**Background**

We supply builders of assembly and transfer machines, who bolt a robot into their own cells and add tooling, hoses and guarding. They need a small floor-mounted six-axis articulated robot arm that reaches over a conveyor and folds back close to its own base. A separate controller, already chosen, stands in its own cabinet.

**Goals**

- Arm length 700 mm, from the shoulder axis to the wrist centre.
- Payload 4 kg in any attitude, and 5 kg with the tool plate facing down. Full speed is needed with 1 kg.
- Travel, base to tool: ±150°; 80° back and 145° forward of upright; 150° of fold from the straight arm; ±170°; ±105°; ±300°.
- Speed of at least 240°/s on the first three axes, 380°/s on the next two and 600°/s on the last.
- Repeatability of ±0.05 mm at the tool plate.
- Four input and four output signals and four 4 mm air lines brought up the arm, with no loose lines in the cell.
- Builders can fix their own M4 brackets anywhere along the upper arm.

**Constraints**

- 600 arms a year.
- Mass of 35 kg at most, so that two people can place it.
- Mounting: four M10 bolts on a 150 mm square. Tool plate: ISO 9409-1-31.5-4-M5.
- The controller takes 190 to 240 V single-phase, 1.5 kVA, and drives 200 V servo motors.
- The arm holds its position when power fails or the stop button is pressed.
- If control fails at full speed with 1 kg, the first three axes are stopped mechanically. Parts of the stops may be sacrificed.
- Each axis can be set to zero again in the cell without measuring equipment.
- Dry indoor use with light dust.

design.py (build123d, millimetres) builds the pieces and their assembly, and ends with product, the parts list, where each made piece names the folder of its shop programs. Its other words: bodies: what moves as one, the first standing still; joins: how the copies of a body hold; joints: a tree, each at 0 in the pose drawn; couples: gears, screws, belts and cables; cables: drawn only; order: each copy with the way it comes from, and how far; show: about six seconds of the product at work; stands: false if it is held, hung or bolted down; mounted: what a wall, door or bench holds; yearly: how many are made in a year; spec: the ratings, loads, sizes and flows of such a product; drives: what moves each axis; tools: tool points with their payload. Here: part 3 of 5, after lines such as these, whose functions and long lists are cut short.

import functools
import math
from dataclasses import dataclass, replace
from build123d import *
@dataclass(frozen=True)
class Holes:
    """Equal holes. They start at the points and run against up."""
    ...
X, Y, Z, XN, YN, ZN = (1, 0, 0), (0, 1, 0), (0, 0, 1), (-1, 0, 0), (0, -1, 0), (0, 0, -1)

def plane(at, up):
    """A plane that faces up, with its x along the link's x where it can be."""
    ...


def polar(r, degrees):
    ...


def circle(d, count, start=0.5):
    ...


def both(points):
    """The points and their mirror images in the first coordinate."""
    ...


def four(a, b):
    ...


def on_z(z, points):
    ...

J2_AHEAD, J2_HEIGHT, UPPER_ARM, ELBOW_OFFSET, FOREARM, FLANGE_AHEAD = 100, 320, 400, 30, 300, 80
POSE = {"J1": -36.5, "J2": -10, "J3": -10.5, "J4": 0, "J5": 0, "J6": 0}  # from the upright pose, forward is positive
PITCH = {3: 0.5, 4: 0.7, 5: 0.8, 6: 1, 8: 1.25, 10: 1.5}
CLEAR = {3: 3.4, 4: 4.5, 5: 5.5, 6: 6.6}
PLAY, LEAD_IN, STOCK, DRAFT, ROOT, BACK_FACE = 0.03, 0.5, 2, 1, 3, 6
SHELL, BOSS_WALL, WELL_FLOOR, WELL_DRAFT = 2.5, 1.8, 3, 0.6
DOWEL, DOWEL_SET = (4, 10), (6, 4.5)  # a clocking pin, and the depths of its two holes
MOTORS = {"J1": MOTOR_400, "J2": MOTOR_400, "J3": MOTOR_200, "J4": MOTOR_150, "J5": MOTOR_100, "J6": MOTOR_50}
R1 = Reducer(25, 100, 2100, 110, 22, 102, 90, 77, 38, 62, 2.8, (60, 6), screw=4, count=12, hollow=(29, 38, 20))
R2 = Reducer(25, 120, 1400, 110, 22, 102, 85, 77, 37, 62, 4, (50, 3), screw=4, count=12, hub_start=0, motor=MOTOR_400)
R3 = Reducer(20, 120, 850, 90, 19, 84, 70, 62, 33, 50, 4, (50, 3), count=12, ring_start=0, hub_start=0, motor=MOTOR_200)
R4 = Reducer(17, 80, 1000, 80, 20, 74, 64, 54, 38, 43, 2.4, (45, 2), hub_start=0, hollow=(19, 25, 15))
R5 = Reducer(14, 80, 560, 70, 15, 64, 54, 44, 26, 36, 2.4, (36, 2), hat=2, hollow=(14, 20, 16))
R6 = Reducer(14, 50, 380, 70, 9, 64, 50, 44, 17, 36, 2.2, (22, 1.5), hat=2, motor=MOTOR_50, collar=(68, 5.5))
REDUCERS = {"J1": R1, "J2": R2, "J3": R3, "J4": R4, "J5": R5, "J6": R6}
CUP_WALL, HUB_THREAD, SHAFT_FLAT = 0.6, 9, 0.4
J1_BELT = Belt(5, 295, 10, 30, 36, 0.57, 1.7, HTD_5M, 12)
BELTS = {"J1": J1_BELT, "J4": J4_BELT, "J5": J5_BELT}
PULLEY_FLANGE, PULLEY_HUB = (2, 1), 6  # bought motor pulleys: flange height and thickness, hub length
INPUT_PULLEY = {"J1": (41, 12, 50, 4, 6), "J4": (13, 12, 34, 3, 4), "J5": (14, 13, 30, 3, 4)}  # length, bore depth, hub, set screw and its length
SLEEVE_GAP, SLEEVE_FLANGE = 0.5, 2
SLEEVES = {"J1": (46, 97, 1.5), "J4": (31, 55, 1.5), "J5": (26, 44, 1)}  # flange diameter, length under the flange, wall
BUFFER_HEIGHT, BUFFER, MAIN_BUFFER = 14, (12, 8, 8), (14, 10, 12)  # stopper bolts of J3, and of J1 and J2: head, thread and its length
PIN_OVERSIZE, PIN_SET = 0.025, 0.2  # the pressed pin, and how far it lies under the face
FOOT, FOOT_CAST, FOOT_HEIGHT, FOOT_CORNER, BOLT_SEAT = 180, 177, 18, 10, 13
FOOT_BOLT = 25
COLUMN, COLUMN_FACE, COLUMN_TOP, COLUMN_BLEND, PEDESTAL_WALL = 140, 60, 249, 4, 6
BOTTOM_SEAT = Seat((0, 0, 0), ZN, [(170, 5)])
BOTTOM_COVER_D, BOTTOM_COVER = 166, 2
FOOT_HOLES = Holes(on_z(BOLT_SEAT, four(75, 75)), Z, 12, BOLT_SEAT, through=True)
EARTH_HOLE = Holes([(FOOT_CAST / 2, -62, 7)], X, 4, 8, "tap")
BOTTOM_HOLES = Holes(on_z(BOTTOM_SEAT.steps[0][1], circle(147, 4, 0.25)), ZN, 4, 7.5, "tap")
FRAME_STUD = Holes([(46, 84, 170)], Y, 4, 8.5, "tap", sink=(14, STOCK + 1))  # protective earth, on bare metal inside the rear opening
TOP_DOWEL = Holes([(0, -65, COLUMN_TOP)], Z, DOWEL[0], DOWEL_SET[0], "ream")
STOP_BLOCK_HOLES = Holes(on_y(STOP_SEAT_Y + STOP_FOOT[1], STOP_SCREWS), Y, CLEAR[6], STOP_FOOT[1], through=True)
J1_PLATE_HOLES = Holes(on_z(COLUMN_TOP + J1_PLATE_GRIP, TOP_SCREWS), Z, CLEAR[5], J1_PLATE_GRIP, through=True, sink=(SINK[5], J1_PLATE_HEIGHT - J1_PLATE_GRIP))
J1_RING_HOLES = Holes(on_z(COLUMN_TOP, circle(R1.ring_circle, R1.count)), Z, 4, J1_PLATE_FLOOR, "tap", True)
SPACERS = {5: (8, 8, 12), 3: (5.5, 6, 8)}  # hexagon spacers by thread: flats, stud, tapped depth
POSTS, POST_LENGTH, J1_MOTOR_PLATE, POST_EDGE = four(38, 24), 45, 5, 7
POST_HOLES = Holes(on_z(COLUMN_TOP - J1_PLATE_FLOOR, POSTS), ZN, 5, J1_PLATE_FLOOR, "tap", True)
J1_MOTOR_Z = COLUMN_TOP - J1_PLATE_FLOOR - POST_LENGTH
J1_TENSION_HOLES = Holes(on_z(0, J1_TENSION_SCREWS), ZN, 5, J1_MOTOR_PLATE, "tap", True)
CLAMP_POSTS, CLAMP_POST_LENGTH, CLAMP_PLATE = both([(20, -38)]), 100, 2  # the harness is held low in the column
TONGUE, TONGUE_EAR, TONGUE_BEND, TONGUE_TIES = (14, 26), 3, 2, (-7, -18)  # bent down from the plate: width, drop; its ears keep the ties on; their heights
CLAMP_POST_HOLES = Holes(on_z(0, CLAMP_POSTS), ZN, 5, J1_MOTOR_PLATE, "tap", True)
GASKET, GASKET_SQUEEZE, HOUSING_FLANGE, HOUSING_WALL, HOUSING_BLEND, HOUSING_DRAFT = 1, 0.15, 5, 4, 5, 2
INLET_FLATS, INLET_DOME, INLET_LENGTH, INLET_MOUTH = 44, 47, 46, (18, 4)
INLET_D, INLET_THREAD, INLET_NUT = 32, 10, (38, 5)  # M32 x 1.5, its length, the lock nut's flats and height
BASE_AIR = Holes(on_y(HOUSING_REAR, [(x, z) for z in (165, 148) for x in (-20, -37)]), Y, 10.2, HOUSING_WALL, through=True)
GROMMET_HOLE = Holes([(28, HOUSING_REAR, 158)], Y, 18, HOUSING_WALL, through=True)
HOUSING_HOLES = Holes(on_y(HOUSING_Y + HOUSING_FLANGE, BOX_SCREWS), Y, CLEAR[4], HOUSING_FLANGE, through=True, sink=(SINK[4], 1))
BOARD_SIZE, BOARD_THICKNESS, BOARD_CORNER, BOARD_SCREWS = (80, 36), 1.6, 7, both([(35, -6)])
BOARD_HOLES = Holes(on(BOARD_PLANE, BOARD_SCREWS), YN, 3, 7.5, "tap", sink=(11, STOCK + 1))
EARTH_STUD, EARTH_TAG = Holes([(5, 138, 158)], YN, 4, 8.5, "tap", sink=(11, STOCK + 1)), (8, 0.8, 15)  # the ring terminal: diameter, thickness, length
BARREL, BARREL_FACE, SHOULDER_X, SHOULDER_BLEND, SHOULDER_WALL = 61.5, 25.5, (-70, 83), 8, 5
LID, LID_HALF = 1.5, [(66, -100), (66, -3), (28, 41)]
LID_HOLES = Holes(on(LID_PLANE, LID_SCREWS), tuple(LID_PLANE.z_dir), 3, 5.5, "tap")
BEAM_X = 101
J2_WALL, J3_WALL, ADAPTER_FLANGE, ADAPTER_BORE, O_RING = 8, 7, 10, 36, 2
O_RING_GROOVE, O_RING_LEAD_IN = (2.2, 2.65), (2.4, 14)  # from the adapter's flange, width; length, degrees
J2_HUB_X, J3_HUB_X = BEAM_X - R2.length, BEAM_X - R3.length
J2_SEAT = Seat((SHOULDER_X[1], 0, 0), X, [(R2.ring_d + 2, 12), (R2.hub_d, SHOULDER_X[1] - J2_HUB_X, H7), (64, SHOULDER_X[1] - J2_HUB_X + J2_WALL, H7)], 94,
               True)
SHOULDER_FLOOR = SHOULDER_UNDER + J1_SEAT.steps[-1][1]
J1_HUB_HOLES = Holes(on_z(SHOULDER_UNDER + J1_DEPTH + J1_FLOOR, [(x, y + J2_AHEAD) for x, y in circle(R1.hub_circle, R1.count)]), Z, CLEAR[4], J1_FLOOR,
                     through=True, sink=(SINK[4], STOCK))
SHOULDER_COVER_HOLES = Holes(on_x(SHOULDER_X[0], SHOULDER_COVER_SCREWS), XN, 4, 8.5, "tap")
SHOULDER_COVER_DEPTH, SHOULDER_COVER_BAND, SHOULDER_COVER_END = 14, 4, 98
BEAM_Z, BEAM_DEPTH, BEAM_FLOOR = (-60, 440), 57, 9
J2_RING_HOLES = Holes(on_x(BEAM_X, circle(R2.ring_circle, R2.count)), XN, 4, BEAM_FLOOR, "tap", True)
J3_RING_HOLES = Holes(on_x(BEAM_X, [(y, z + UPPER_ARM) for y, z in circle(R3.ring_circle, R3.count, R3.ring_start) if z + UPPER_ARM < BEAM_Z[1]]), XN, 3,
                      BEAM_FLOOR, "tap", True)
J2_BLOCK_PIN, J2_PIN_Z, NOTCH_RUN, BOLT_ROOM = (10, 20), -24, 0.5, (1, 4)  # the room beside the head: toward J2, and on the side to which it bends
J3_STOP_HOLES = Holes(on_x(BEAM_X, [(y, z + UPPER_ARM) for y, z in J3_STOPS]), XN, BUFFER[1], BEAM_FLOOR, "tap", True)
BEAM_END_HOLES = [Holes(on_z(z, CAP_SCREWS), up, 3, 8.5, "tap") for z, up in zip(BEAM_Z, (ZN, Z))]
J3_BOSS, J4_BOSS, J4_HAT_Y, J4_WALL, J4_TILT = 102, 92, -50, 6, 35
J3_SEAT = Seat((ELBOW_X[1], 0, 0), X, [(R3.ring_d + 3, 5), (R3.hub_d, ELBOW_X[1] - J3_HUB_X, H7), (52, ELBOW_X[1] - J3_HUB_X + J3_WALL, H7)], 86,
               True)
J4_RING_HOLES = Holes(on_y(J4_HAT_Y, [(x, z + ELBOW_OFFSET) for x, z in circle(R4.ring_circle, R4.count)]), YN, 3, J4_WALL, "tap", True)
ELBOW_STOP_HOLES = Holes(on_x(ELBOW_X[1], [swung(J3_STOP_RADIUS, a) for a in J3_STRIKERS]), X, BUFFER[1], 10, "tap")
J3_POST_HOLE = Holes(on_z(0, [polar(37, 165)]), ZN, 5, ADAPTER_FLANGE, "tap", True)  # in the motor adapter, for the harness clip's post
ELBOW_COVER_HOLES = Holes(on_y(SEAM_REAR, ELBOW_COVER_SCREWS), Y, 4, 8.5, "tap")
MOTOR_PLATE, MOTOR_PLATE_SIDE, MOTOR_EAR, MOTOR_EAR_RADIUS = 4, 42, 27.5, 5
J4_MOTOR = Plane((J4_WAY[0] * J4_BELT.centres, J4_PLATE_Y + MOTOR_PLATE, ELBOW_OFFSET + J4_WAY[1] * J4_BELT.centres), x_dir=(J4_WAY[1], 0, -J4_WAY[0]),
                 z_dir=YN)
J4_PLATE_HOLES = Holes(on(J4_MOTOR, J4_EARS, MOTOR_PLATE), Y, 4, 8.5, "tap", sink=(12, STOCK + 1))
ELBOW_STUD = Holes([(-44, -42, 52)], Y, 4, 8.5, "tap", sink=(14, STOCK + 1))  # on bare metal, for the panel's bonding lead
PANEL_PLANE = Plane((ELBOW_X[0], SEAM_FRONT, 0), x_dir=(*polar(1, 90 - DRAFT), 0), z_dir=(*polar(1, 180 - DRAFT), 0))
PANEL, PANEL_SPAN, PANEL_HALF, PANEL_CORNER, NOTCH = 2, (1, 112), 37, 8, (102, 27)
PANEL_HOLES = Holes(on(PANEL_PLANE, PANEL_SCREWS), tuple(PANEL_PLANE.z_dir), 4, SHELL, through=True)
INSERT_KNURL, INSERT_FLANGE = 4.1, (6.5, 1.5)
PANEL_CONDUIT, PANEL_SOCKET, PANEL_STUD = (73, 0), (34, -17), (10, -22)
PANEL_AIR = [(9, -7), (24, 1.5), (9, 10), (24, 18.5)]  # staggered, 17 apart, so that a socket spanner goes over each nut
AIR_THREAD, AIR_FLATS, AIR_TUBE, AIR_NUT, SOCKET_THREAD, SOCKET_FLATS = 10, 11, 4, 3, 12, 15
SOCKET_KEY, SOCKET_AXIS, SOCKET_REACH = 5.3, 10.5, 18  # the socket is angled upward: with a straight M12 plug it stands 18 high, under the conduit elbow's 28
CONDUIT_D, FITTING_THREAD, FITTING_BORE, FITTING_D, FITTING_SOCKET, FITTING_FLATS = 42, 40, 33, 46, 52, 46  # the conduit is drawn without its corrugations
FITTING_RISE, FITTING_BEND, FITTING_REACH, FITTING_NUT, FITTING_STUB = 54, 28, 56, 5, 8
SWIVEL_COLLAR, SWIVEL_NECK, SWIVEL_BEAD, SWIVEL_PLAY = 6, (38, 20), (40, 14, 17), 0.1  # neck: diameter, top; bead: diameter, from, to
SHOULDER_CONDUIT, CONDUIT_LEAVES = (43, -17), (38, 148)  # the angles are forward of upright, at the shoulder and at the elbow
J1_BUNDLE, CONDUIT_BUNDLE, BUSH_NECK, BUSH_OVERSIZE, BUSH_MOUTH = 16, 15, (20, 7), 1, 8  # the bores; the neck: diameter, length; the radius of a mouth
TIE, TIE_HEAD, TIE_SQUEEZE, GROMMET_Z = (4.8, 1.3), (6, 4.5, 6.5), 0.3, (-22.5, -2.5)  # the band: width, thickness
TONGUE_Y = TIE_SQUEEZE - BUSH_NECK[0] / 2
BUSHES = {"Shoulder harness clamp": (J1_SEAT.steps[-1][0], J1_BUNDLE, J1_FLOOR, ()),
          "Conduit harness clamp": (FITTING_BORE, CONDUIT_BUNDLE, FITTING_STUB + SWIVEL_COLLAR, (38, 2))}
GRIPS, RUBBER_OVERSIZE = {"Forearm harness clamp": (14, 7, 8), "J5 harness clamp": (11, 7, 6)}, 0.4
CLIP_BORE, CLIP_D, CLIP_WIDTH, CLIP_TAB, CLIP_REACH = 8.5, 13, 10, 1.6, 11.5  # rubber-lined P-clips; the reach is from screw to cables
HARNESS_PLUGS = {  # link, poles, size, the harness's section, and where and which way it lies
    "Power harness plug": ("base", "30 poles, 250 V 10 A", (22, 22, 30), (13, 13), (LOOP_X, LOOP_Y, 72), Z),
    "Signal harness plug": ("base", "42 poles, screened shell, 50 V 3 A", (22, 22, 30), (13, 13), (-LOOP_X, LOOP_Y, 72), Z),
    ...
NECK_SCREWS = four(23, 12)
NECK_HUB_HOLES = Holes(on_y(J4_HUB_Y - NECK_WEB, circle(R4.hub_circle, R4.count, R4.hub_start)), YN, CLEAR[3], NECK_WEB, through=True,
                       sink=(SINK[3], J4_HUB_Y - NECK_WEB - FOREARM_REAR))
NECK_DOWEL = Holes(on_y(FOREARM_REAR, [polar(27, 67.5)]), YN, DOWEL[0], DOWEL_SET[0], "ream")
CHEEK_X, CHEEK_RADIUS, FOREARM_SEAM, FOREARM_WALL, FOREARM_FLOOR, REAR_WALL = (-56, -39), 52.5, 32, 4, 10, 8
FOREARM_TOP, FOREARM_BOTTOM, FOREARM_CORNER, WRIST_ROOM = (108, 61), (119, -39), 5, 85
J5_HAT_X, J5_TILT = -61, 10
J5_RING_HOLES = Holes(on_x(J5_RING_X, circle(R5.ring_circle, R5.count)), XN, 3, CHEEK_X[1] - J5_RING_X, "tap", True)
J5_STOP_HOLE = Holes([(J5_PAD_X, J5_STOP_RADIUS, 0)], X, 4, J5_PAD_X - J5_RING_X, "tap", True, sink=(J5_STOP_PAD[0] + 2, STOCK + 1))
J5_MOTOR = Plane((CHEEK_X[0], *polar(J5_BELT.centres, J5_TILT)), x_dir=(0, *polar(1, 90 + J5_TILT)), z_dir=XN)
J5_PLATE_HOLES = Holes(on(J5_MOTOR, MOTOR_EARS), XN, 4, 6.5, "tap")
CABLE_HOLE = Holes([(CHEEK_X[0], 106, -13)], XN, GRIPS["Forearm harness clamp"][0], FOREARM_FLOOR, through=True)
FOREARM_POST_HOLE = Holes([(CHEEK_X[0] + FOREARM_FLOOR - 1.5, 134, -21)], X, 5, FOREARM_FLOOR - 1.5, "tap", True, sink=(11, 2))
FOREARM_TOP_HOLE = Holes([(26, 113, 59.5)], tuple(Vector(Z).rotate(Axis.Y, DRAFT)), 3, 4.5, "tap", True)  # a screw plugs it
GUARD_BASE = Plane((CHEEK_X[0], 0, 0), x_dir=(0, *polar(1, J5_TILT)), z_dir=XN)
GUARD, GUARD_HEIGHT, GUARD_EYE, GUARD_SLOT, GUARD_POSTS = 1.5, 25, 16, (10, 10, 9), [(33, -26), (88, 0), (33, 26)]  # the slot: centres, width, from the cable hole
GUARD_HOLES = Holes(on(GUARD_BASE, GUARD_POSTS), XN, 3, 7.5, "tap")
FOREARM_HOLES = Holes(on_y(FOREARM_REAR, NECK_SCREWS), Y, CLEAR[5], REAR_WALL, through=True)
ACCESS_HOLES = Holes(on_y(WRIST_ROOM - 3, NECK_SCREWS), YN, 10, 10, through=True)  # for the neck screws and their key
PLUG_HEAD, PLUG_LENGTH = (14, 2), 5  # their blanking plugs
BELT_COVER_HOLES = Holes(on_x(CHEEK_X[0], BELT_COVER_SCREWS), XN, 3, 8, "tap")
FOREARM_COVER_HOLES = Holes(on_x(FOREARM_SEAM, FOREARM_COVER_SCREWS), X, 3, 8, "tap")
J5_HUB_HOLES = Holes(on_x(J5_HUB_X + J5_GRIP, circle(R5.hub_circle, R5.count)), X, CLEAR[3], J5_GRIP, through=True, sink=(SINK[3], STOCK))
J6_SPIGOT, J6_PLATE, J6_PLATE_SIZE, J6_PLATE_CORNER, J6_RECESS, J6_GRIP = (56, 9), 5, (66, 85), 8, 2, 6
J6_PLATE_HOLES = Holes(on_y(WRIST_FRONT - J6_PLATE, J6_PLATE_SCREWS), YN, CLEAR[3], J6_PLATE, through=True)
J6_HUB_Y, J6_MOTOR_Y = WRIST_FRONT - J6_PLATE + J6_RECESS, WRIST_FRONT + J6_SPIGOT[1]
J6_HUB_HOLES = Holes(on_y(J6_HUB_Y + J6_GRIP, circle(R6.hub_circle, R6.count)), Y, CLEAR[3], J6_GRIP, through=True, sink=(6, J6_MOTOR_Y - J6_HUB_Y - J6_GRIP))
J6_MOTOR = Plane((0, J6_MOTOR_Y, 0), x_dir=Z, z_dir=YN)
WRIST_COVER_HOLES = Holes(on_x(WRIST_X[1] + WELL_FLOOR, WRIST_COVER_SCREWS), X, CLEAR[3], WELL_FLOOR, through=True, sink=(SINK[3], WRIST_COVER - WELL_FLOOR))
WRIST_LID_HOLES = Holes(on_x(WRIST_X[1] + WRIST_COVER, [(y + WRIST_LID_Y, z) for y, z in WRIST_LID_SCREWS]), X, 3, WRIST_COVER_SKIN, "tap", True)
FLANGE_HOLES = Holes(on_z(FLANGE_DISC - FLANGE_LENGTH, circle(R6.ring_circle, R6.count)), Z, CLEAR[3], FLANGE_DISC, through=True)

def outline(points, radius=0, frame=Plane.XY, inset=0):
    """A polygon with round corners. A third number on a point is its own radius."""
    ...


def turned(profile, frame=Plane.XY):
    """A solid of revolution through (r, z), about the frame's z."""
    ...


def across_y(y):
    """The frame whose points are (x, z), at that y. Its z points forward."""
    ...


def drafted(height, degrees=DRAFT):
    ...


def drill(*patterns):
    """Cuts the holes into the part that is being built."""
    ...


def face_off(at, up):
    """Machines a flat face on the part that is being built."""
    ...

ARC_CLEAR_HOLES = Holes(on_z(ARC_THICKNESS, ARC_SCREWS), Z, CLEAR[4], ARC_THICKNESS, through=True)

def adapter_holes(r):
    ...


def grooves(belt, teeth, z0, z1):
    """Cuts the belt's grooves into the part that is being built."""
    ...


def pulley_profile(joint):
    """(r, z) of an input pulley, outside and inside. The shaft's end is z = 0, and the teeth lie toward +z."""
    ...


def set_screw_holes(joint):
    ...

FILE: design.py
def input_pulley(joint):
    (outside, inside), belt = pulley_profile(joint), BELTS[joint]
    with BuildPart() as pulley:
        revolve(outline(outside + inside, 0, Plane.XZ), Axis.Z)
        grooves(belt, belt.large, outside[1][1], outside[-1][1])
        drill(*set_screw_holes(joint))
    return pulley.part


def make_j1_pulley():
    return input_pulley("J1")


def make_j4_pulley():
    return input_pulley("J4")


def make_j5_pulley():
    return input_pulley("J5")


def sleeve_profile(joint):
    """(r, z) of a cable sleeve, outside and inside. Its flange lies on the reducer's hub at z = 0."""
    (flange, length, wall), r, c = SLEEVES[joint], REDUCERS[joint].hollow[0] / 2 - SLEEVE_GAP, LEAD_IN
    return ([(flange / 2 - 0.1, -SLEEVE_FLANGE), (flange / 2 - 0.1, 0), (r, 0), (r, length - c), (r - c, length)],
            [(r - wall, length), (r - wall, 2 * c - SLEEVE_FLANGE), (r - wall + 2 * c, -SLEEVE_FLANGE)])


def sleeve(joint):
    outside, inside = sleeve_profile(joint)
    with BuildPart() as tube:
        revolve(outline(outside + inside, 0, Plane.XZ), Axis.Z)
    return tube.part


def make_j1_sleeve():
    return sleeve("J1")


def make_j4_sleeve():
    return sleeve("J4")


def make_j5_sleeve():
    return sleeve("J5")


# Bought units and standard parts

def rod(d, z0, z1, bore_d=0):
    return turned([(bore_d / 2, z0), (d / 2, z0), (d / 2, z1), (bore_d / 2, z1)])


def hexagon(flats, z0, z1):
    with BuildPart() as bar:
        with BuildSketch(Plane.XY.offset(z0)):
            RegularPolygon(flats / 2, 6, major_radius=False)
        extrude(amount=z1 - z0)
    return bar.part


def keyed(m, z0, z1, play=0.0):
    """A motor's shaft with its key, which lies toward +x."""
    with BuildPart() as shaft:
        with BuildSketch(Plane.XY.offset(z0)):
            Circle((m.shaft + play) / 2)
            Rectangle(m.shaft / 2 + 0.4 * m.key + play, m.key + play, align=(Align.MIN, Align.CENTER))
        extrude(amount=z1 - z0)
    return shaft.part


def motor_joints(m):
    """z where the stator meets the brake, and the brake the encoder."""
    return m.encoder_length + m.brake_length - m.length, m.encoder_length - m.length


def plug_middle(m, encoder):
    return -m.length + m.encoder_length / 2 if encoder else motor_joints(m)[0] + m.plug[2] / 2 + 1


def motor_case(m, z0, z1, plug_z=None):
    """A length of the square case, relieved at the corners for the screws."""
    with BuildPart() as case:
        with BuildSketch(Plane.XY.offset(z0)):
            RectangleRounded(m.frame, m.frame, m.frame / 10)
            with Locations(*four(*[polar(m.circle / 2, 45)[0] + 5] * 2)):
                RectangleRounded(18, 18, 4, mode=Mode.SUBTRACT)
        extrude(amount=z1 - z0)
        if plug_z is not None:
            with Locations((m.frame / 2, 0, plug_z)):
                Box(*m.plug, align=(Align.MIN, Align.CENTER, Align.CENTER))
    return case.part


@functools.cache
def make_stator(m):
    rear = motor_joints(m)[0]
    with BuildPart() as stator:
        add(motor_case(m, rear, -m.flange, plug_middle(m, False)))
        with BuildSketch():
            RectangleRounded(m.frame, m.frame, m.frame / 10)
            with Locations(*m.screws):
                Circle(CLEAR[4] / 2, mode=Mode.SUBTRACT)
        extrude(amount=-m.flange)
        add(rod(m.pilot[0] - PLAY, 0, m.pilot[1]))
        add([rod(m.shaft + 2 * PLAY, rear, m.pilot[1]), rod(m.rotor_d + 1, rear + 6, rear + 8 + m.rotor_length)], mode=Mode.SUBTRACT)
    return stator.part


@functools.cache
def make_brake(m):
    front, rear = motor_joints(m)
    with BuildPart() as brake:
        add(motor_case(m, rear, front))
        add([rod(m.shaft + 2, rear, front), rod(0.7 * m.frame + 1, rear + 5.8, rear + 9.2)], mode=Mode.SUBTRACT)
    return brake.part


@functools.cache
def make_encoder(m):
    front = motor_joints(m)[1]
    with BuildPart() as cap:
        add(motor_case(m, -m.length, front, plug_middle(m, True)))
        add(rod(0.6 * m.frame + 4, 3 - m.length, front), mode=Mode.SUBTRACT)
    return cap.part


@functools.cache
def make_rotor(m):
    """Shaft, key, magnets, brake disc and code disc."""
    front, rear = motor_joints(m)
    with BuildPart() as rotor:
        add([rod(m.shaft, rear - 8, m.shaft_length), rod(m.rotor_d, front + 7, front + 7 + m.rotor_length), rod(0.7 * m.frame, rear + 6, rear + 9),
             rod(0.6 * m.frame, rear - 8, rear - 7)])
        add(keyed(m, m.pilot[1] + 2, m.shaft_length))
    return rotor.part


def race(r, play=0.0):
    """The ring of crossed rollers."""
    z, a = -(r.ring_width + r.hat) / 2, r.roller + play
    return turned([(r.hub_d / 2 - a, z), (r.hub_d / 2, z - a), (r.hub_d / 2 + a, z), (r.hub_d / 2, z + a)])


def teeth_span(r):
    start = r.cover + 0.3 - r.length
    return start, start + round(0.2 * r.cup_d)


def ring_holes(r):
    at = on_z(0, circle(r.ring_circle, r.count, r.ring_start))
    return Holes(at, Z, r.screw, r.ring_width, "tap", True) if r.collar else Holes(at, Z, CLEAR[r.screw], r.ring_width, through=True)


def hub_holes(r):
    return Holes(on_z(-r.length, circle(r.hub_circle, r.count, r.hub_start)), ZN, r.screw, HUB_THREAD - 2 * bool(r.collar) + (r.screw > 3), "tap")


@functools.cache
def make_flexspline(r):
    """The flexible hat with the bearing's outer ring."""
    centre, cup, end, inner = r.hollow[1] / 2 + PLAY if r.hollow else 0, r.cup_d / 2, teeth_span(r)[0], r.hub_d / 2 + 2 * PLAY
    boss, ring = (r.boss[0] - PLAY) / 2, (r.ring_d - PLAY) / 2
    with BuildPart() as hat:
        add(turned([(centre, r.boss[1]), (boss, r.boss[1]), (boss, 0), (ring, 0), (ring, -r.ring_width), (inner, -r.ring_width), (inner, -r.hat),
                    (cup, -r.hat), (cup, end), (cup - CUP_WALL, end), (cup - CUP_WALL, -r.hat), (centre, -r.hat)]))
        add(race(r), mode=Mode.SUBTRACT)
        drill(ring_holes(r))
    return hat.part


@functools.cache
def make_circular_spline(r):
    """The rigid toothed ring with the bearing's inner ring."""
    hub, cup, top, (_, teeth) = (r.hub_d - PLAY) / 2, r.cup_d / 2 + 2 * PLAY, -r.hat - 0.5, teeth_span(r)
    cover = [(cup, r.cover - r.length), (r.input_d / 2 + PLAY, r.cover - r.length), (r.input_d / 2 + PLAY, -r.length)]
    with BuildPart() as spline:
        add(turned([(hub, -r.length), (hub, top), (cup + 1, top), (cup + 1, teeth), (cup, teeth), *cover]))
        if r.collar:
            add(rod(r.collar[0], J6_RECESS - r.length, J6_RECESS + r.collar[1] - r.length, r.hub_d - 2))
        add(race(r, PLAY), mode=Mode.SUBTRACT)
        add([rod(r.screw, -hub_holes(r).depth, 0).moved(place) for place in hub_holes(r).places()], mode=Mode.SUBTRACT)
    return spline.part


@functools.cache
def make_wave_generator(r):
    z0, z1 = teeth_span(r)
    with BuildPart() as cam:
        add(rod(r.cup_d - 2 * CUP_WALL - 4 * PLAY, z0, z1))
        if r.hollow:
            hollow, shaft, out = r.hollow
            add(rod(shaft - PLAY, 0.5 - r.length, out))
            add(rod(hollow, -r.length, out), mode=Mode.SUBTRACT)
            with PolarLocations(shaft / 2 - SHAFT_FLAT, 2, angular_range=180):
                with Locations((0, 0, out)):
                    Box(2, shaft, out - r.boss[1] - 1, align=(Align.MIN, Align.CENTER, Align.MAX), mode=Mode.SUBTRACT)
        else:
            add(rod(r.input_d - PLAY, -r.length - 4, -r.hat - 0.2))
            add(keyed(r.motor, -r.length - 4, 0, PLAY), mode=Mode.SUBTRACT)
    return cam.part


def pulley_screw(belt, m):
    return Holes([(0, m.shaft / 2 + PULLEY_HUB + 1, belt.face / 2 + PULLEY_FLANGE[1] + PULLEY_HUB / 2)], Y, 4, PULLEY_HUB + 1, "tap", True)


@functools.cache
def make_motor_pulley(belt, m):
    """Flanged stock pulley. The belt's middle is z = 0, and the hub lies toward +z."""
    rim, half, (high, thick) = belt.rim(belt.small), belt.face / 2, PULLEY_FLANGE
    with BuildPart() as pulley:
        add(rod(2 * rim, -half, half))
        grooves(belt, belt.small, -half, half)
        add([rod(2 * (rim + high), -half - thick, -half), rod(2 * (rim + high), half, half + thick),
             rod(m.shaft + 2 * PULLEY_HUB + 2, half, half + thick + PULLEY_HUB)])
        add(keyed(m, -half - thick, half + thick + PULLEY_HUB, PLAY), mode=Mode.SUBTRACT)
        drill(pulley_screw(belt, m))
    return pulley.part


def make_belt(belt):
    """The motor pulley stands on the origin and the input pulley toward -y."""
    lean = math.degrees(math.asin((belt.rim(belt.large) - belt.rim(belt.small)) / belt.centres))
    with BuildPart() as band:
        for grow, mode in ((belt.back, Mode.ADD), (0.01, Mode.SUBTRACT)):
            small, large = belt.rim(belt.small) + grow, belt.rim(belt.large) + grow
            (a, b), (c, d) = polar(small, lean), polar(large, lean)
            with BuildSketch():
                with BuildLine():
                    ThreePointArc((a, b), (0, small), (-a, b))
                    Line((-a, b), (-c, d - belt.centres))
                    ThreePointArc((-c, d - belt.centres), (0, -belt.centres - large), (c, d - belt.centres))
                    Line((c, d - belt.centres), (a, b))
                make_face()
            extrude(amount=belt.width / 2, both=True, mode=mode)
    return band.part


CAP_HEADS = {3: (5.5, 2.5), 4: (7, 3), 5: (8.5, 4), 6: (10, 5), 10: (16, 8)}  # ISO 4762: head, key
BUTTON_HEADS = {3: (5.7, 1.65, 2), 4: (7.6, 2.2, 2.5)}  # ISO 7380: head, height, key
WASHERS = {4: (4.3, 9, 0.8), 5: (5.3, 10, 1), 10: (10.5, 20, 2)}  # ISO 7089
TOOTHED_WASHER = (8, 0.5)  # DIN 6798 for M4, pressed flat
EARTH_NUT = (7, 3.2)  # ISO 4032 M4: flats, height


@functools.cache
def make_screw(standard, d, length):
    with BuildPart() as screw:
        if standard == "ISO4762":
            head, key = CAP_HEADS[d]
            add(turned([(0, -length), (d / 2, -length), (d / 2, 0), (head / 2, 0), (head / 2, 0.9 * d), (head / 2 - 0.1 * d, d), (0, d)]))
            add(hexagon(key, 0.45 * d, d), mode=Mode.SUBTRACT)
        elif standard == "ISO7380":
            head, high, key = BUTTON_HEADS[d]
            add(turned([(0, -length), (d / 2, -length), (d / 2, 0), (head / 2, 0), (head / 2, 0.3 * high), (0.65 * key, high), (0, high)]))
            add(hexagon(key, 0.4 * high, high), mode=Mode.SUBTRACT)
        else:
            add(rod(d, -length, 0))
            add(hexagon(d / 2, -0.4 * length, 0), mode=Mode.SUBTRACT)
    return screw.part


@functools.cache
def make_washer(d):
    inside, outside, thick = WASHERS[d]
    return rod(outside, 0, thick, inside)


@functools.cache
def make_toothed_washer():
    return rod(TOOTHED_WASHER[0], 0, TOOTHED_WASHER[1], WASHERS[4][0])


@functools.cache
def make_dowel():
    (d, length), c = DOWEL, DOWEL[0] / 10
    return turned([(0, 0), (d / 2 - c, 0), (d / 2, c), (d / 2, length - c), (d / 2 - c, length), (0, length)])


@functools.cache
def make_nut(d, flats, height):
    with BuildPart() as nut:
        add(hexagon(flats, 0, height))
        add(rod(d, 0, height), mode=Mode.SUBTRACT)
    return nut.part


@functools.cache
def make_insert():
    """Its flange lies on the wall's inside at z = 0."""
    d, thick = INSERT_FLANGE
    return turned([(1.5, 0.1 - SHELL), (INSERT_KNURL / 2, 0.1 - SHELL), (INSERT_KNURL / 2, 0), (d / 2, 0), (d / 2, thick), (1.5, thick)])


def o_ring_bore(seat):
    return round(seat.steps[-1][0] - 1.5 * O_RING)


def make_o_ring(seat):
    with BuildPart() as ring:
        Torus((o_ring_bore(seat) + O_RING) / 2, O_RING / 2)
    return ring.part


@functools.cache
def make_buffer(head, d, length, height=BUFFER_HEIGHT):
    """Stopper bolt. Its steel collar seats on the link, and the head above it is coated with urethane."""
    with BuildPart() as bolt:
        add(turned([(0, -length), (d / 2, -length), (d / 2, 0), (head / 2, 0), (head / 2, height, 1), (0, height)]))
        add(hexagon(5, height - 4, height), mode=Mode.SUBTRACT)
    return bolt.part


def make_pressed_pin(d, length):
    r, c = (d + PIN_OVERSIZE) / 2, d / 20
    return turned([(0, 0), (r - c, 0), (r, c), (r, length - c), (r - c, length), (0, length)])


@functools.cache
def make_post(d, length):
    flats, stud, tapped = SPACERS[d]
    with BuildPart() as spacer:
        add([hexagon(flats, 0, length), rod(d, -stud, 0)])
        add(rod(d, length - tapped, length), mode=Mode.SUBTRACT)
    return spacer.part


@functools.cache
def make_clip():
    """Its screw stands on the origin and its loop toward +x. The cables run along y."""
    with BuildPart() as clip:
        with BuildSketch(across_y(0)):
            with Locations((CLIP_REACH, CLIP_D / 2)):
                Circle(CLIP_D / 2)
                Circle(CLIP_BORE / 2, mode=Mode.SUBTRACT)
            with Locations((-CLIP_WIDTH / 2, 0)):
                Rectangle(CLIP_REACH + CLIP_WIDTH / 2, CLIP_TAB, align=Align.MIN)
        extrude(amount=CLIP_WIDTH / 2, both=True)
        add(rod(WASHERS[5][0], 0, CLIP_TAB), mode=Mode.SUBTRACT)
    return clip.part


@functools.cache
def make_blanking_plug():
    """Its head lies on z = 0."""
    (head, thick), r = PLUG_HEAD, (ACCESS_HOLES.d + RUBBER_OVERSIZE) / 2
    return turned([(0, -PLUG_LENGTH), (r - LEAD_IN, -PLUG_LENGTH), (r, 2 * LEAD_IN - PLUG_LENGTH), (r, 0), (head / 2, 0), (head / 2, thick, 1), (0, thick)])


@functools.cache
def make_inlet():
    """Keyed circular connector with the plug of the controller's cable in it. The harness is crimped to its contacts."""
    r, (mouth, deep) = INLET_DOME / 2, INLET_MOUTH
    with BuildPart() as inlet:
        add([rod(INLET_D, -INLET_THREAD, 0), hexagon(INLET_FLATS, 0, 8), rod(INLET_FLATS - 4, 8, 16), hexagon(INLET_FLATS - 1, 16, 34)])
        add(turned([(0, 16), (r, 16), (r, INLET_LENGTH, 12), (0, INLET_LENGTH)]))
        add(rod(mouth, INLET_LENGTH - deep, INLET_LENGTH), mode=Mode.SUBTRACT)
    return inlet.part


def make_grip(name):
    """Slit rubber insert that grips the harness in a bore."""
    d, bundle, length = GRIPS[name]
    r = (d + RUBBER_OVERSIZE) / 2
    return turned([(bundle / 2, 0), (r, 0), (r, length - LEAD_IN), (r - LEAD_IN, length), (bundle / 2, length)])


def make_harness_plug(name):
    """Plug and socket, mated."""
    _, _, (width, height, length), section, *_ = HARNESS_PLUGS[name]
    with BuildPart() as pair:
        for inset, amount in ((0, length / 2), (1, -length / 2)):
            with BuildSketch():
                RectangleRounded(width - inset, height - inset, 1)
                Rectangle(*section, mode=Mode.SUBTRACT)
            extrude(amount=amount)
    return pair.part


def make_harness_grommet():
    """Slit rubber sleeve, which two ties draw shut and onto the clamp plate's tongue."""
    return rod(BUSH_NECK[0], *GROMMET_Z, J1_BUNDLE)


def make_bush(name):
    """Slit rubber bush. Its neck stands on z = 0, and the strands fan out over the round mouth at its other end."""
    (d, bundle, length, flange), (neck, high) = BUSHES[name], BUSH_NECK
    r, end = (d + BUSH_OVERSIZE) / 2, -length - (flange[1] if flange else 0)
    foot = [(bundle / 2, end, BUSH_MOUTH), (flange[0] / 2, end), (flange[0] / 2, -length), (r, -length)] if flange else [(bundle / 2, end, 3), (r - 1, end), (r, end + 1)]
    return turned([*foot, (r, -1), (r - 1, 0), (neck / 2, 0), (neck / 2, high), (bundle / 2, high)])


@functools.cache
def make_tie(tongue=False):
    """Cable tie, drawn tight round a rubber neck, or round the sleeve and the clamp plate's tongue. Its head lies toward +y."""
    (width, thick), r = TIE, BUSH_NECK[0] / 2 - TIE_SQUEEZE
    x, y = TONGUE[0] / 2, TONGUE_Y - CLAMP_PLATE
    touch = polar(r, math.degrees(math.atan2(y, x) + math.acos(r / math.hypot(x, y))))
    with BuildSketch() as held:
        Circle(r)
        if tongue:
            add(outline(both([(x, y), touch])))
    with BuildPart() as tie:
        extrude(offset(held.sketch, thick, mode=Mode.PRIVATE), width / 2, both=True)
        extrude(held.sketch, width / 2, both=True, mode=Mode.SUBTRACT)
        with Locations((0, r, 0)):
            Box(*TIE_HEAD, align=(Align.CENTER, Align.MIN, Align.CENTER))
    return tie.part


def make_grommet():
    r = GROMMET_HOLE.d / 2
    return turned([(0, -HOUSING_WALL - 2), (r + 1.5, -HOUSING_WALL - 2), (r + 1.5, -HOUSING_WALL), (r, -HOUSING_WALL), (r, 0), (r + 3, 0), (r + 3, 2, 1),
                   (0, 2)])


@functools.cache
def make_air_fitting():
    """Straight push-in bulkhead union."""
    with BuildPart() as union:
        add([rod(AIR_THREAD, -10, 0), rod(AIR_THREAD - 2, -16, 12), hexagon(AIR_FLATS + 1, 0, 6)])
        add(rod(AIR_TUBE, -16, 12), mode=Mode.SUBTRACT)
    return union.part


AIR_PORT = (9, -13)  # the inner port of an air elbow, as (x, z)


@functools.cache
def make_air_elbow():
    """Push-in bulkhead elbow; its inner port lies toward +x."""
    x, z = AIR_PORT
    with BuildPart() as union:
        add([rod(AIR_THREAD, 0, 9), rod(AIR_THREAD - 2, z - 4, 12), hexagon(AIR_FLATS, -4, 0), rod(AIR_THREAD - 2, 0, x).moved(plane((0, 0, z), X).location)])
        add([rod(AIR_TUBE, z - 2, 12), rod(AIR_TUBE, 0, x).moved(plane((0, 0, z), X).location)], mode=Mode.SUBTRACT)
    return union.part


@functools.cache
def make_earth_tag():
    """Crimped ring terminal; its barrel lies toward -y."""
    d, thick, length = EARTH_TAG
    with BuildPart() as tag:
        with BuildSketch():
            Circle(d / 2)
            Rectangle(4, length, align=(Align.CENTER, Align.MAX))
            Circle(WASHERS[4][0] / 2, mode=Mode.SUBTRACT)
        extrude(amount=thick)
        add(rod(4.5, length - 6, length).moved(plane((0, 0, 2), YN).location))
    return tag.part


def make_io_socket():
    """Angled M12 panel socket with twelve poles, IEC 61076-2-101. Its mouth points to -y."""
    d, mouth = SOCKET_FLATS - 1, plane((0, 0, SOCKET_AXIS), YN).location
    with BuildPart() as socket:
        add(rod(SOCKET_THREAD, -7, 0))
        face_off((SOCKET_KEY, 0, 0), X)
        add([hexagon(SOCKET_FLATS, 0, 3), rod(d - 1, 0, SOCKET_REACH).moved(mouth)])
        with Locations((0, 0, 3)):
            Box(d, d, SOCKET_AXIS + d / 2 - 3, align=(Align.CENTER, Align.CENTER, Align.MIN))
        add(rod(SOCKET_THREAD, SOCKET_REACH - 8, SOCKET_REACH, 8).moved(mouth), mode=Mode.SUBTRACT)
    return socket.part


def swivel_neck(play=0.0):
    (d, top), (bead, low, high) = SWIVEL_NECK, SWIVEL_BEAD
    return [rod(d + 2 * play, SWIVEL_COLLAR, top + play, FITTING_BORE), rod(bead + 2 * play, low - play, high + play, FITTING_BORE)]


@functools.cache
def make_conduit_swivel():
    """The fixed part of a conduit elbow. Its thread points to -z."""
    with BuildPart() as base:
        add([rod(FITTING_THREAD, -FITTING_STUB, 0, FITTING_BORE), make_nut(FITTING_BORE, FITTING_FLATS + 2, SWIVEL_COLLAR), *swivel_neck()])
    return base.part


@functools.cache
def make_conduit_elbow():
    """The part that turns on the swivel's neck. Its socket points to +x."""
    corner, mouth = FITTING_RISE - FITTING_BEND, plane((0, 0, FITTING_RISE), X).location
    with BuildPart() as elbow:
        for d, mode in ((FITTING_D, Mode.ADD), (FITTING_BORE, Mode.SUBTRACT)):
            with BuildSketch(Plane.XY.offset(corner)):
                Circle(d / 2)
            revolve(axis=Axis((FITTING_BEND, 0, corner), Y), revolution_arc=90, mode=mode)
        add(rod(FITTING_D - 1, SWIVEL_COLLAR + SWIVEL_PLAY, corner, FITTING_BORE))
        add(swivel_neck(SWIVEL_PLAY), mode=Mode.SUBTRACT)
        add([rod(FITTING_SOCKET, FITTING_BEND, FITTING_BEND + 4, FITTING_BORE).moved(mouth),
             rod(FITTING_SOCKET, FITTING_BEND + 4, FITTING_REACH, CONDUIT_D + 0.5).moved(mouth)])
    return elbow.part


# Where the pieces stand

BASE = Pos(0, 0, FOOT_BOLT - BOLT_SEAT - WASHERS[10][2])  # the foot bolts go on into a steel floor plate, which is not drawn
SHOULDER = BASE * Rot(0, 0, POSE["J1"]) * Pos(0, -J2_AHEAD, J2_HEIGHT)
ARM = SHOULDER * Rot(POSE["J2"], 0, 0)
ELBOW = ARM * Pos(0, 0, UPPER_ARM) * Rot(POSE["J3"], 0, 0)
FORE = ELBOW * Pos(0, -FOREARM, ELBOW_OFFSET) * Rot(0, -POSE["J4"], 0)
WRIST = FORE * Rot(POSE["J5"], 0, 0)
FLANGE = WRIST * Rot(0, -POSE["J6"], 0)


def at(link, origin, up):
    return link * plane(origin, up).location


PLUGS_DOWN = Rot(0, 0, -90)
RING = {"J1": at(BASE, (0, 0, COLUMN_TOP), ZN), "J2": at(ARM, (BEAM_X, 0, 0), X), "J3": at(ARM, (BEAM_X, 0, UPPER_ARM), X),
        "J4": at(ELBOW, (0, J4_HAT_Y, ELBOW_OFFSET), Y), "J5": at(FORE, (J5_HAT_X, 0, 0), XN), "J6": at(FLANGE, (0, J6_HUB_Y - R6.length, 0), YN)}
HUB = {"J1": at(SHOULDER, (0, J2_AHEAD, COLUMN_TOP - J2_HEIGHT), ZN), "J2": at(SHOULDER, (BEAM_X, 0, 0), X), "J3": at(ELBOW, (BEAM_X, 0, 0), X) * PLUGS_DOWN,
       "J4": at(FORE, (0, J4_HAT_Y + FOREARM, 0), Y), "J5": at(WRIST, (J5_HAT_X, 0, 0), XN),
       "J6": WRIST * J6_MOTOR.offset(J6_MOTOR_Y - J6_HUB_Y + R6.length).location}
MOTOR = {"J1": at(BASE, (0, J1_BELT.centres, J1_MOTOR_Z), Z), "J2": at(SHOULDER, (J2_HUB_X - J2_WALL - ADAPTER_FLANGE, 0, 0), X),
         "J3": at(ELBOW, (J3_HUB_X - J3_WALL - ADAPTER_FLANGE, 0, 0), X) * PLUGS_DOWN,
         "J4": ELBOW * J4_MOTOR.location, "J5": FORE * J5_MOTOR.location, "J6": WRIST * J6_MOTOR.location}
WAVE = {j: RING[j] if r.hollow else HUB[j] for j, r in REDUCERS.items()}
PULLEY = {j: RING[j] * Pos(0, 0, REDUCERS[j].hollow[2]) for j in BELTS}
BELT_Z = {j: (MOTOR[j].inverse() * PULLEY[j] * Pos(0, 0, INPUT_PULLEY[j][0] - INPUT_PULLEY[j][1] - b.face / 2)).position.Z for j, b in BELTS.items()}
BELT = {j: MOTOR[j] * Pos(0, 0, BELT_Z[j]) for j in BELTS}
MOTOR_PULLEY = {j: BELT[j] * Rot(180 * (j == "J5"), 0, 0) for j in BELTS}
SLEEVE = {j: HUB[j] * Pos(0, 0, -REDUCERS[j].length) for j in SLEEVES}
J1_MOTOR_PLATE_AT = BASE * Pos(0, 0, J1_MOTOR_Z)
FORK_AT = J1_MOTOR_PLATE_AT * Pos(0, 0, -J1_MOTOR_PLATE)
CLAMP_AT = FORK_AT * Pos(0, 0, -CLAMP_POST_LENGTH - CLAMP_PLATE)
GUARD_AT = FORE * GUARD_BASE.offset(GUARD_HEIGHT).location
BOTTOM_AT = BASE * Pos(0, 0, BOTTOM_SEAT.steps[0][1] - BOTTOM_COVER)
ARC_AT = at(SHOULDER, (SHOULDER_X[1], 0, 0), X)

PANEL_AT = ELBOW * PANEL_PLANE.location
CAPS = [ARM * Pos(0, 0, BEAM_Z[0]) * Rot(180, 0, 0), ARM * Pos(0, 0, BEAM_Z[1])]
SWIVELS = [at(SHOULDER, (SHOULDER_X[0] - SHOULDER_COVER_DEPTH, *SHOULDER_CONDUIT), XN), PANEL_AT * Pos(*PANEL_CONDUIT, PANEL)]
FITTINGS = [place * Rot(0, 0, -90 - angle) for place, angle in zip(SWIVELS, CONDUIT_LEAVES)]
BUSH_AT = {"Shoulder harness clamp": [at(SHOULDER, (0, J2_AHEAD, SHOULDER_FLOOR), Z)], "Conduit harness clamp": [place * Pos(0, 0, SWIVEL_COLLAR) for place in SWIVELS]}
BUSH_TIES = [place * Pos(0, 0, BUSH_NECK[1] / 2) for places in BUSH_AT.values() for place in places]
GRIP_AT = {"Forearm harness clamp": [at(FORE, CABLE_HOLE.at[0], X)], "J5 harness clamp": [SLEEVE["J5"]]}
TOOL = at(FLANGE, (0, -FLANGE_AHEAD, 0), YN)
O_RING_AT = Pos(0, 0, ADAPTER_FLANGE + O_RING_GROOVE[0] + O_RING_GROOVE[1] / 2)
FLIP = Rot(180, 0, 0)
LINKS = {"base": BASE, "shoulder": SHOULDER, "upper arm": ARM, "elbow": ELBOW, "forearm": FORE, "wrist": WRIST, "flange": FLANGE,
         "shoulder swivel": FITTINGS[0], "elbow swivel": FITTINGS[1]}


def over(link, holes, height=0):
    return [link * place for place in holes.places(height)]


def under(link, holes, depth=None):
    """At the far end of each hole, facing the other way."""
    return [link * place * FLIP for place in holes.places(-(holes.depth if depth is None else depth))]


def motor_screws(joint):
    m = MOTORS[joint]
    return [MOTOR[joint] * Pos(x, y, -m.flange) * FLIP for x, y in m.screws]


def input_set_screws(joint):
    return [place for h in set_screw_holes(joint) for place in over(PULLEY[joint], h, INPUT_PULLEY[joint][4] - h.depth - SHAFT_FLAT)]


def motor_set_screw(joint):
    return over(MOTOR_PULLEY[joint], pulley_screw(BELTS[joint], MOTORS[joint]), -1)


CAP, BUTTON, SET = "ISO4762", "ISO7380", "ISO4026"
CLIP_POSTS = over(MOTOR["J3"], J3_POST_HOLE) + over(FORE, FOREARM_POST_HOLE)
CLIPS = [place * Pos(0, 0, POST_LENGTH) * Rot(0, 0, turn) for place, turn in zip(CLIP_POSTS, (180, 90))]  # both loops stand above their posts
DOWELS = [over(link, hole, 0.2 - hole.depth)[0] for link, hole in ((BASE, TOP_DOWEL), (FORE, NECK_DOWEL))]
STUDS = [over(link, hole)[0] * Rot(0, 0, turn) for link, hole, turn in ((BASE, EARTH_STUD, 0), (BASE, FRAME_STUD, 180), (ELBOW, ELBOW_STUD, 40))]
# The panel's stud stands inward, on metal that is left bare: toothed washer, nut, terminal, toothed washer, nut
PANEL_EARTH = PANEL_AT * Pos(*PANEL_STUD) * FLIP * Rot(0, 0, 90)
EARTH_NUTS = [PANEL_EARTH * Pos(0, 0, TOOTHED_WASHER[1] + k * (EARTH_NUT[1] + EARTH_TAG[1] + TOOTHED_WASHER[1])) for k in (0, 1)]
EARTH_TAGS = [*(place * Pos(0, 0, TOOTHED_WASHER[1]) for place in STUDS), EARTH_NUTS[0] * Pos(0, 0, EARTH_NUT[1])]
EARTHS = [*STUDS, PANEL_EARTH, EARTH_TAGS[-1] * Pos(0, 0, EARTH_TAG[1]), *over(BASE, EARTH_HOLE)]
WASHER_AT = {"Foot": over(BASE, FOOT_HOLES), "J1 tension": over(J1_MOTOR_PLATE_AT, J1_TENSION_HOLES, J1_MOTOR_PLATE),
             "J4 tension": over(ELBOW, J4_PLATE_HOLES, MOTOR_PLATE), "J5 tension": over(FORE, J5_PLATE_HOLES, MOTOR_PLATE)}
WASHER_D = {"Foot": 10, "J1 tension": 5, "J4 tension": 4, "J5 tension": 4}


def on_washers(name):
    return [place * Pos(0, 0, WASHERS[WASHER_D[name]][2]) for place in WASHER_AT[name]]


# Like the set screws, those of reducers, motors, plates and stops get medium thread lock; those of the ABS covers go in dry.
SCREWS = {  # body, standard, thread, length, places
    "Foot bolt": ("base", CAP, 10, FOOT_BOLT, on_washers("Foot")),
    "Bottom cover screw": ("base", BUTTON, 4, 8, over(BASE, BOTTOM_HOLES, BOTTOM_COVER)),
    "J1 plate screw": ("base", CAP, 5, 16, over(BASE, J1_PLATE_HOLES)),
    "J1 ring screw": ("base", CAP, 4, 30, over(BASE, J1_RING_HOLES, R1.ring_width)),
    "Stop block screw": ("base", CAP, 6, 20, over(BASE, STOP_BLOCK_HOLES)),
    "J1 fork screw": ("base", CAP, 5, 12, over(BASE, POST_HOLES, POST_LENGTH + J1_MOTOR_PLATE)),
    "J1 tension screw": ("base", CAP, 5, 12, on_washers("J1 tension")),
    "Clamp plate screw": ("base", CAP, 5, 12, over(FORK_AT, CLAMP_POST_HOLES, CLAMP_POST_LENGTH + CLAMP_PLATE)),
    "J1 motor screw": ("base", CAP, 4, 12, motor_screws("J1")),
    "J1 input set screw, thread lock": ("J1 input", SET, *INPUT_PULLEY["J1"][3:], input_set_screws("J1")),
    "J1 motor set screw, thread lock": ("J1 rotor", SET, 4, PULLEY_HUB, motor_set_screw("J1")),
    "Housing screw": ("base", CAP, 4, 12, over(BASE, HOUSING_HOLES)),
    "Board screw": ("base", BUTTON, 3, 8, over(BASE, BOARD_HOLES, BOARD_THICKNESS)),
    "Earth stud screw": ("base", CAP, 4, 8, [place * Pos(0, 0, EARTH_TAG[1]) for place in EARTH_TAGS[:2]]),
    "Earth screw": ("base", BUTTON, 4, 6, over(BASE, EARTH_HOLE, TOOTHED_WASHER[1])),
    "J1 hub screw": ("shoulder", CAP, 4, 16, over(SHOULDER, J1_HUB_HOLES)),
    "Stop arc screw": ("shoulder", CAP, 4, 30, over(ARC_AT, ARC_CLEAR_HOLES)),
    "J2 hub screw": ("shoulder", CAP, 4, 20, over(MOTOR["J2"], adapter_holes(R2)[0])),
    "J2 motor screw": ("shoulder", CAP, 4, 12, motor_screws("J2")),
    "Shoulder lid screw": ("shoulder", CAP, 3, 6, over(SHOULDER, LID_HOLES, LID)),
    "Shoulder cover screw": ("shoulder", CAP, 4, 10, over(SHOULDER, SHOULDER_COVER_HOLES, WELL_FLOOR)),
    "J2 ring screw": ("upper arm", CAP, 4, 30, over(ARM, J2_RING_HOLES, R2.ring_width)),
    "J3 ring screw": ("upper arm", CAP, 3, 25, over(ARM, J3_RING_HOLES, R3.ring_width)),
    "Beam cap screw": ("upper arm", CAP, 3, 10, [place for h in BEAM_END_HOLES for place in over(ARM, h, WELL_FLOOR)]),
    "J3 hub screw": ("elbow", CAP, 3, 20, over(MOTOR["J3"], adapter_holes(R3)[0])),
    "J3 motor screw": ("elbow", CAP, 4, 12, motor_screws("J3")),
    "J4 ring screw": ("elbow", CAP, 3, 25, over(ELBOW, J4_RING_HOLES, R4.ring_width)),
    "J4 tension screw": ("elbow", CAP, 4, 12, on_washers("J4 tension")),
    "J4 motor screw": ("elbow", CAP, 4, 8, motor_screws("J4")),
    "J4 input set screw, thread lock": ("J4 input", SET, *INPUT_PULLEY["J4"][3:], input_set_screws("J4")),
    "J4 motor set screw, thread lock": ("J4 rotor", SET, 4, PULLEY_HUB, motor_set_screw("J4")),
    "Elbow clip screw": ("elbow", CAP, 5, 12, [CLIPS[0] * Pos(0, 0, CLIP_TAB)]),
    "Elbow earth screw": ("elbow", CAP, 4, 8, [EARTH_TAGS[2] * Pos(0, 0, EARTH_TAG[1])]),
    "Panel earth screw": ("elbow", BUTTON, 4, 12, [PANEL_AT * Pos(*PANEL_STUD, PANEL)]),
    "Panel screw": ("elbow", BUTTON, 3, 6, over(ELBOW, PANEL_HOLES, PANEL)),
    "Elbow cover screw": ("elbow", CAP, 4, 10, over(ELBOW, ELBOW_COVER_HOLES, WELL_FLOOR)),
    "J4 hub screw": ("forearm", CAP, 3, 16, over(FORE, NECK_HUB_HOLES)),
    "Neck screw": ("forearm", CAP, 5, 20, under(FORE, FOREARM_HOLES)),
    "J5 ring screw": ("forearm", CAP, 3, 20, over(FORE, J5_RING_HOLES, R5.ring_width)),
    "J5 stop screw": ("forearm", CAP, 4, 6, over(FORE, J5_STOP_HOLE)),
    "J5 tension screw": ("forearm", CAP, 4, 10, on_washers("J5 tension")),
    "J5 motor screw": ("forearm", CAP, 4, 8, motor_screws("J5")),
    "J5 input set screw, thread lock": ("J5 input", SET, *INPUT_PULLEY["J5"][3:], input_set_screws("J5")),
    "J5 motor set screw, thread lock": ("J5 rotor", SET, 4, PULLEY_HUB, motor_set_screw("J5")),
    "Forearm clip screw": ("forearm", CAP, 5, 12, [CLIPS[1] * Pos(0, 0, CLIP_TAB)]),
    "Belt guard screw": ("forearm", BUTTON, 3, 6, over(FORE, GUARD_HOLES, GUARD_HEIGHT + GUARD)),
    "Forearm plug screw": ("forearm", BUTTON, 3, 6, over(FORE, FOREARM_TOP_HOLE)),
    "Belt cover screw": ("forearm", CAP, 3, 10, over(FORE, BELT_COVER_HOLES, WELL_FLOOR)),
    "Forearm cover screw": ("forearm", CAP, 3, 10, over(FORE, FOREARM_COVER_HOLES, WELL_FLOOR)),
    "J5 hub screw": ("wrist", CAP, 3, 12, over(WRIST, J5_HUB_HOLES)),
    "J6 hub screw": ("wrist", CAP, 3, 12, over(WRIST, J6_HUB_HOLES)),
    "J6 motor screw": ("wrist", CAP, 4, 10, motor_screws("J6")),
    "J6 plate screw": ("wrist", CAP, 3, 12, over(WRIST, J6_PLATE_HOLES)),
    "Wrist cover screw": ("wrist", CAP, 3, 10, over(WRIST, WRIST_COVER_HOLES)),
    "Wrist lid screw": ("wrist", BUTTON, 3, 6, over(WRIST, WRIST_LID_HOLES, LID)),
    "Tool flange screw": ("flange", CAP, 3, 12, over(TOOL, FLANGE_HOLES)),
}
J3_BUFFERS = over(ARM, J3_STOP_HOLES) + over(ELBOW, ELBOW_STOP_HOLES)
AIR_NUTS = under(BASE, BASE_AIR) + [PANEL_AT * Pos(*p, PANEL) for p in PANEL_AIR]
PLUGS = [at(FORE, (x, math.sqrt((WRIST_ROOM + drafted(x - CHEEK_X[1])) ** 2 - (abs(z) + PLUG_HEAD[0] / 2) ** 2), z), YN) for x, z in NECK_SCREWS]


def screws(name):
    _, *size, places = SCREWS[name]
    return [place * make_screw(*size) for place in places]


def grips(name):
    return [place * make_grip(name) for place in GRIP_AT[name]]


def bushes(name):
    return [place * make_bush(name) for place in BUSH_AT[name]]


def harness_plug(name):
    link, *_, origin, up = HARNESS_PLUGS[name]
    return at(LINKS[link], origin, up) * make_harness_plug(name)


def washers(name):
    return [place * make_washer(WASHER_D[name]) for place in WASHER_AT[name]]


# What the product list is made from

def world(link, point):
    return list((link * Pos(*point)).position)


def way(link, direction):
    return [round(a - b, 6) for a, b in zip(world(link, direction), link.position)]


def copies(name, count=None):
    return [f"{name}-{k + 1}" for k in range(count or len(SCREWS[name][-1]))]


def threads(*patterns):
    return [{"male": False, "d": h.d, "pitch": h.pitch, "from": list(p), "to": list(Vector(p) - Vector(h.up) * h.depth)} for h in patterns for p in h.at]


def thread(male, d, pitch, z0, z1):
    return {"male": male, "d": d, "pitch": pitch, "from": [0, 0, z0], "to": [0, 0, z1]}


def made(folder, material, finish):
    return {"folder": folder, "material": material, "finish": finish}


def bought(name, finish, material, grams, *tapped):
    return {"bought": name, "finish": finish, "material": material, "grams": grams, **({"threads": list(tapped)} if tapped else {})}


def motor_parts(j):
    return [f"{j} motor stator-1", f"{j} motor rotor-1", f"{j} brake-1", f"{j} encoder-1"]


def reducer_parts(j):
    return [f"{j} flexspline-1", f"{j} crossed roller bearing-1", f"{j} circular spline-1", f"{j} wave generator-1"]


def drive_pieces(j):
    m, r = MOTORS[j], REDUCERS[j]
    motor = f"AC servo motor {m.watts} W 200 V 3000 rpm, {m.frame} mm frame, with brake {m.holding} N m 24 V and multi-turn absolute encoder"
    unit = f"strain wave reducer size {r.size} ratio {r.ratio}, with crossed roller output bearing, lip seals and {'hollow input shaft' if r.hollow else 'keyed input hub'} on ball bearings"
    pieces = {f"{j} motor stator": bought(motor, "#3a3d42 paint", "steel", round(0.52 * m.grams)),
              f"{j} motor rotor": bought(motor, "steel", "steel", round(0.18 * m.grams)),
              f"{j} brake": bought(motor, "#70747a paint", "steel", round(0.25 * m.grams)),
              f"{j} encoder": bought(motor, "black plastic", "PBT-GF30", round(0.05 * m.grams)),
              f"{j} flexspline": bought(unit, "blackened steel", "steel", round(0.4 * r.grams), *(threads(ring_holes(r)) if r.collar else ())),
              f"{j} crossed roller bearing": bought(unit, "chrome", "steel", round(0.04 * r.roller ** 2 * r.hub_d)),
              f"{j} circular spline": bought(unit, "steel", "steel", round(0.37 * r.grams), *threads(hub_holes(r))),
              f"{j} wave generator": bought(unit, "steel", "steel", round(0.2 * r.grams))}
    if b := BELTS.get(j):
        pieces |= {f"{j} belt": bought(f"timing belt HTD {b.length}-{b.pitch}M-{b.width}, {b.pitch} mm pitch", "black rubber", "rubber CR",
                                       round(b.length * b.width * b.pitch / 1250)),
                   f"{j} motor pulley": bought(f"timing pulley HTD {b.pitch}M, {b.small} teeth, flanged, keyed bore {m.shaft}", "aluminium", "aluminium",
                                               12 * b.pitch, *threads(pulley_screw(b, m))),
                   f"{j} input pulley": made(f"{j.lower()}_pulley", "aluminium 6061-T6", "aluminium"),
                   f"{j} cable sleeve": made(f"{j.lower()}_sleeve", "acetal (POM)", "#f0ead8 plastic")}
    return pieces


WHITE, BLUE, BRIGHT, CAST, WROUGHT, SHEET = "#ececee paint", "#1552c8 plastic", "aluminium", "aluminium A356", "aluminium 6061-T6", "aluminium 5052-H32"
PLATED = [f"{name} screw" for name in ("Bottom cover", "Earth", "Earth stud", "Housing", "Shoulder lid", "Shoulder cover", "Beam cap", "Panel", "Elbow cover",
                                       "Belt cover", "Forearm cover", "Forearm plug", "Wrist cover", "Wrist lid", "Tool flange", "Elbow earth",
                                       "Panel earth")] + ["Foot bolt"]
FITTING = "swivel conduit elbow NW36, M40 x 1.5"
PIECES = {
    "Pedestal": made("pedestal", CAST, WHITE), "Bottom cover": made("bottom_cover", "galvanised steel DX51D", "zinc steel"),
    "J1 plate": made("j1_plate", WROUGHT, "#4a423e paint"), "J1 motor plate": made("j1_motor_plate", "mild steel S235", "zinc steel"),
    "J1 fork": made("j1_fork", "mild steel S235", "zinc steel"), "J1 stop block": made("stop_block", "structural steel S355", "zinc steel"),
    "Harness clamp plate": made("clamp_plate", "galvanised steel DX51D", "zinc steel"),
    "Connector housing": made("connector_housing", CAST, "#7b7578 paint"), "Housing gasket": made("gasket", "rubber NBR", "black rubber"),
    "Battery board": made("battery_board", "FR4", "green plastic"), "Shoulder": made("shoulder", CAST, WHITE),
    "Shoulder lid": made("shoulder_lid", SHEET, WHITE),
    "Shoulder cover": made("shoulder_cover", "ABS", BLUE), "J2 stop arc": made("stop_arc", "structural steel S355", "zinc steel"),
    "J2 motor adapter": made("j2_adapter", WROUGHT, BRIGHT), "J3 motor adapter": made("j3_adapter", WROUGHT, BRIGHT),
    "Beam": made("beam", "aluminium 6063-T6", BRIGHT), "Beam cap": made("beam_cap", "ABS", BLUE),
    "J2 stop block": made("j2_stop_block", "structural steel S355", "zinc steel"), "J4 motor plate": made("j4_motor_plate", "mild steel S235", "zinc steel"),
    "Elbow housing": made("elbow_housing", CAST, WHITE), "Elbow cover": made("elbow_cover", "ABS", BLUE), "IO panel": made("io_panel", SHEET, BRIGHT),
    "Motor plate": made("motor_plate", "mild steel S235", "zinc steel"), "Neck": made("neck", WROUGHT, BRIGHT), "Forearm": made("forearm", CAST, WHITE),
    "Belt guard": made("belt_guard", "acetal (POM)", "#f0ead8 plastic"),
    "Belt cover": made("belt_cover", "ABS", BLUE), "Forearm cover": made("forearm_cover", "ABS", "#ececee plastic"),
    "Wrist body": made("wrist_body", CAST, WHITE), "Wrist cover": made("wrist_cover", WROUGHT, WHITE), "Wrist lid": made("wrist_lid", SHEET, WHITE),
    "J6 plate": made("j6_plate", WROUGHT, BRIGHT), "Tool flange": made("tool_flange", "steel C45", "nickel"),
    **{name: piece for j in MOTORS for name, piece in drive_pieces(j).items()},
    **{name: {"bought": f"{standard} M{d}x{length}", **({"finish": "nickel"} if name in PLATED else {})}
       for name, (_, standard, d, length, _) in SCREWS.items()},
    **{f"{name} washer": {"bought": f"ISO7089 M{d}"} for name, d in WASHER_D.items()},
    **{f"{j} O-ring": {"bought": f"ORING {o_ring_bore(seat)}x{O_RING}"} for j, seat in (("J2", J2_SEAT), ("J3", J3_SEAT))},
    "Panel insert": bought("flanged press-in insert M3 for plastics, knurled", "brass", "brass", 0.5, thread(False, 3, PITCH[3], -SHELL, INSERT_FLANGE[1])),
    "J2 stop block pin": bought("hardened oversize dowel pin {} x {}, {} over".format(*J2_BLOCK_PIN, PIN_OVERSIZE), "steel", "steel",
                                round(0.0062 * J2_BLOCK_PIN[0] ** 2 * J2_BLOCK_PIN[1])),
    "Clocking pin": {"bought": "ISO2338 {}x{}".format(*DOWEL)},
    **{name: bought(f"hexagon spacer M{d} x {length}, male-female", "zinc steel", "steel", round(0.0066 * SPACERS[d][0] ** 2 * length),
                    thread(True, d, PITCH[d], 0, -SPACERS[d][1]), thread(False, d, PITCH[d], length, length - SPACERS[d][2]))
       for name, d, length in (("Spacer post", 5, POST_LENGTH), ("Clamp post", 5, CLAMP_POST_LENGTH), ("Guard post", 3, GUARD_HEIGHT))},
    **{name: bought(f"stopper bolt M{d}, grade 10.9, with {head}", "#55504a plastic", "steel", grams, thread(True, d, PITCH[d], 0, -length))
       for name, (_, d, length), head, grams in (("Main stop buffer", MAIN_BUFFER, "urethane-coated head", 22), ("Stop buffer", BUFFER, "urethane-coated head", 14),
                                                 ("J2 stop buffer", MAIN_BUFFER, "long urethane-coated head", 32))},
    "Harness clip": bought(f"rubber-lined P-clip {CLIP_BORE} x {CLIP_WIDTH} for M5", "zinc steel", "steel", 4),
    **{name: bought(f"keyed circular inlet connector M32 x 1.5 with plug, {rating}", "#1a2f9a plastic", "PA6", 75, thread(True, INLET_D, 1.5, 0, -INLET_THREAD))
       for name, rating in (("Power connector", "37 poles, 250 V 10 A"), ("Signal connector", "48 poles, 50 V 3 A"))},
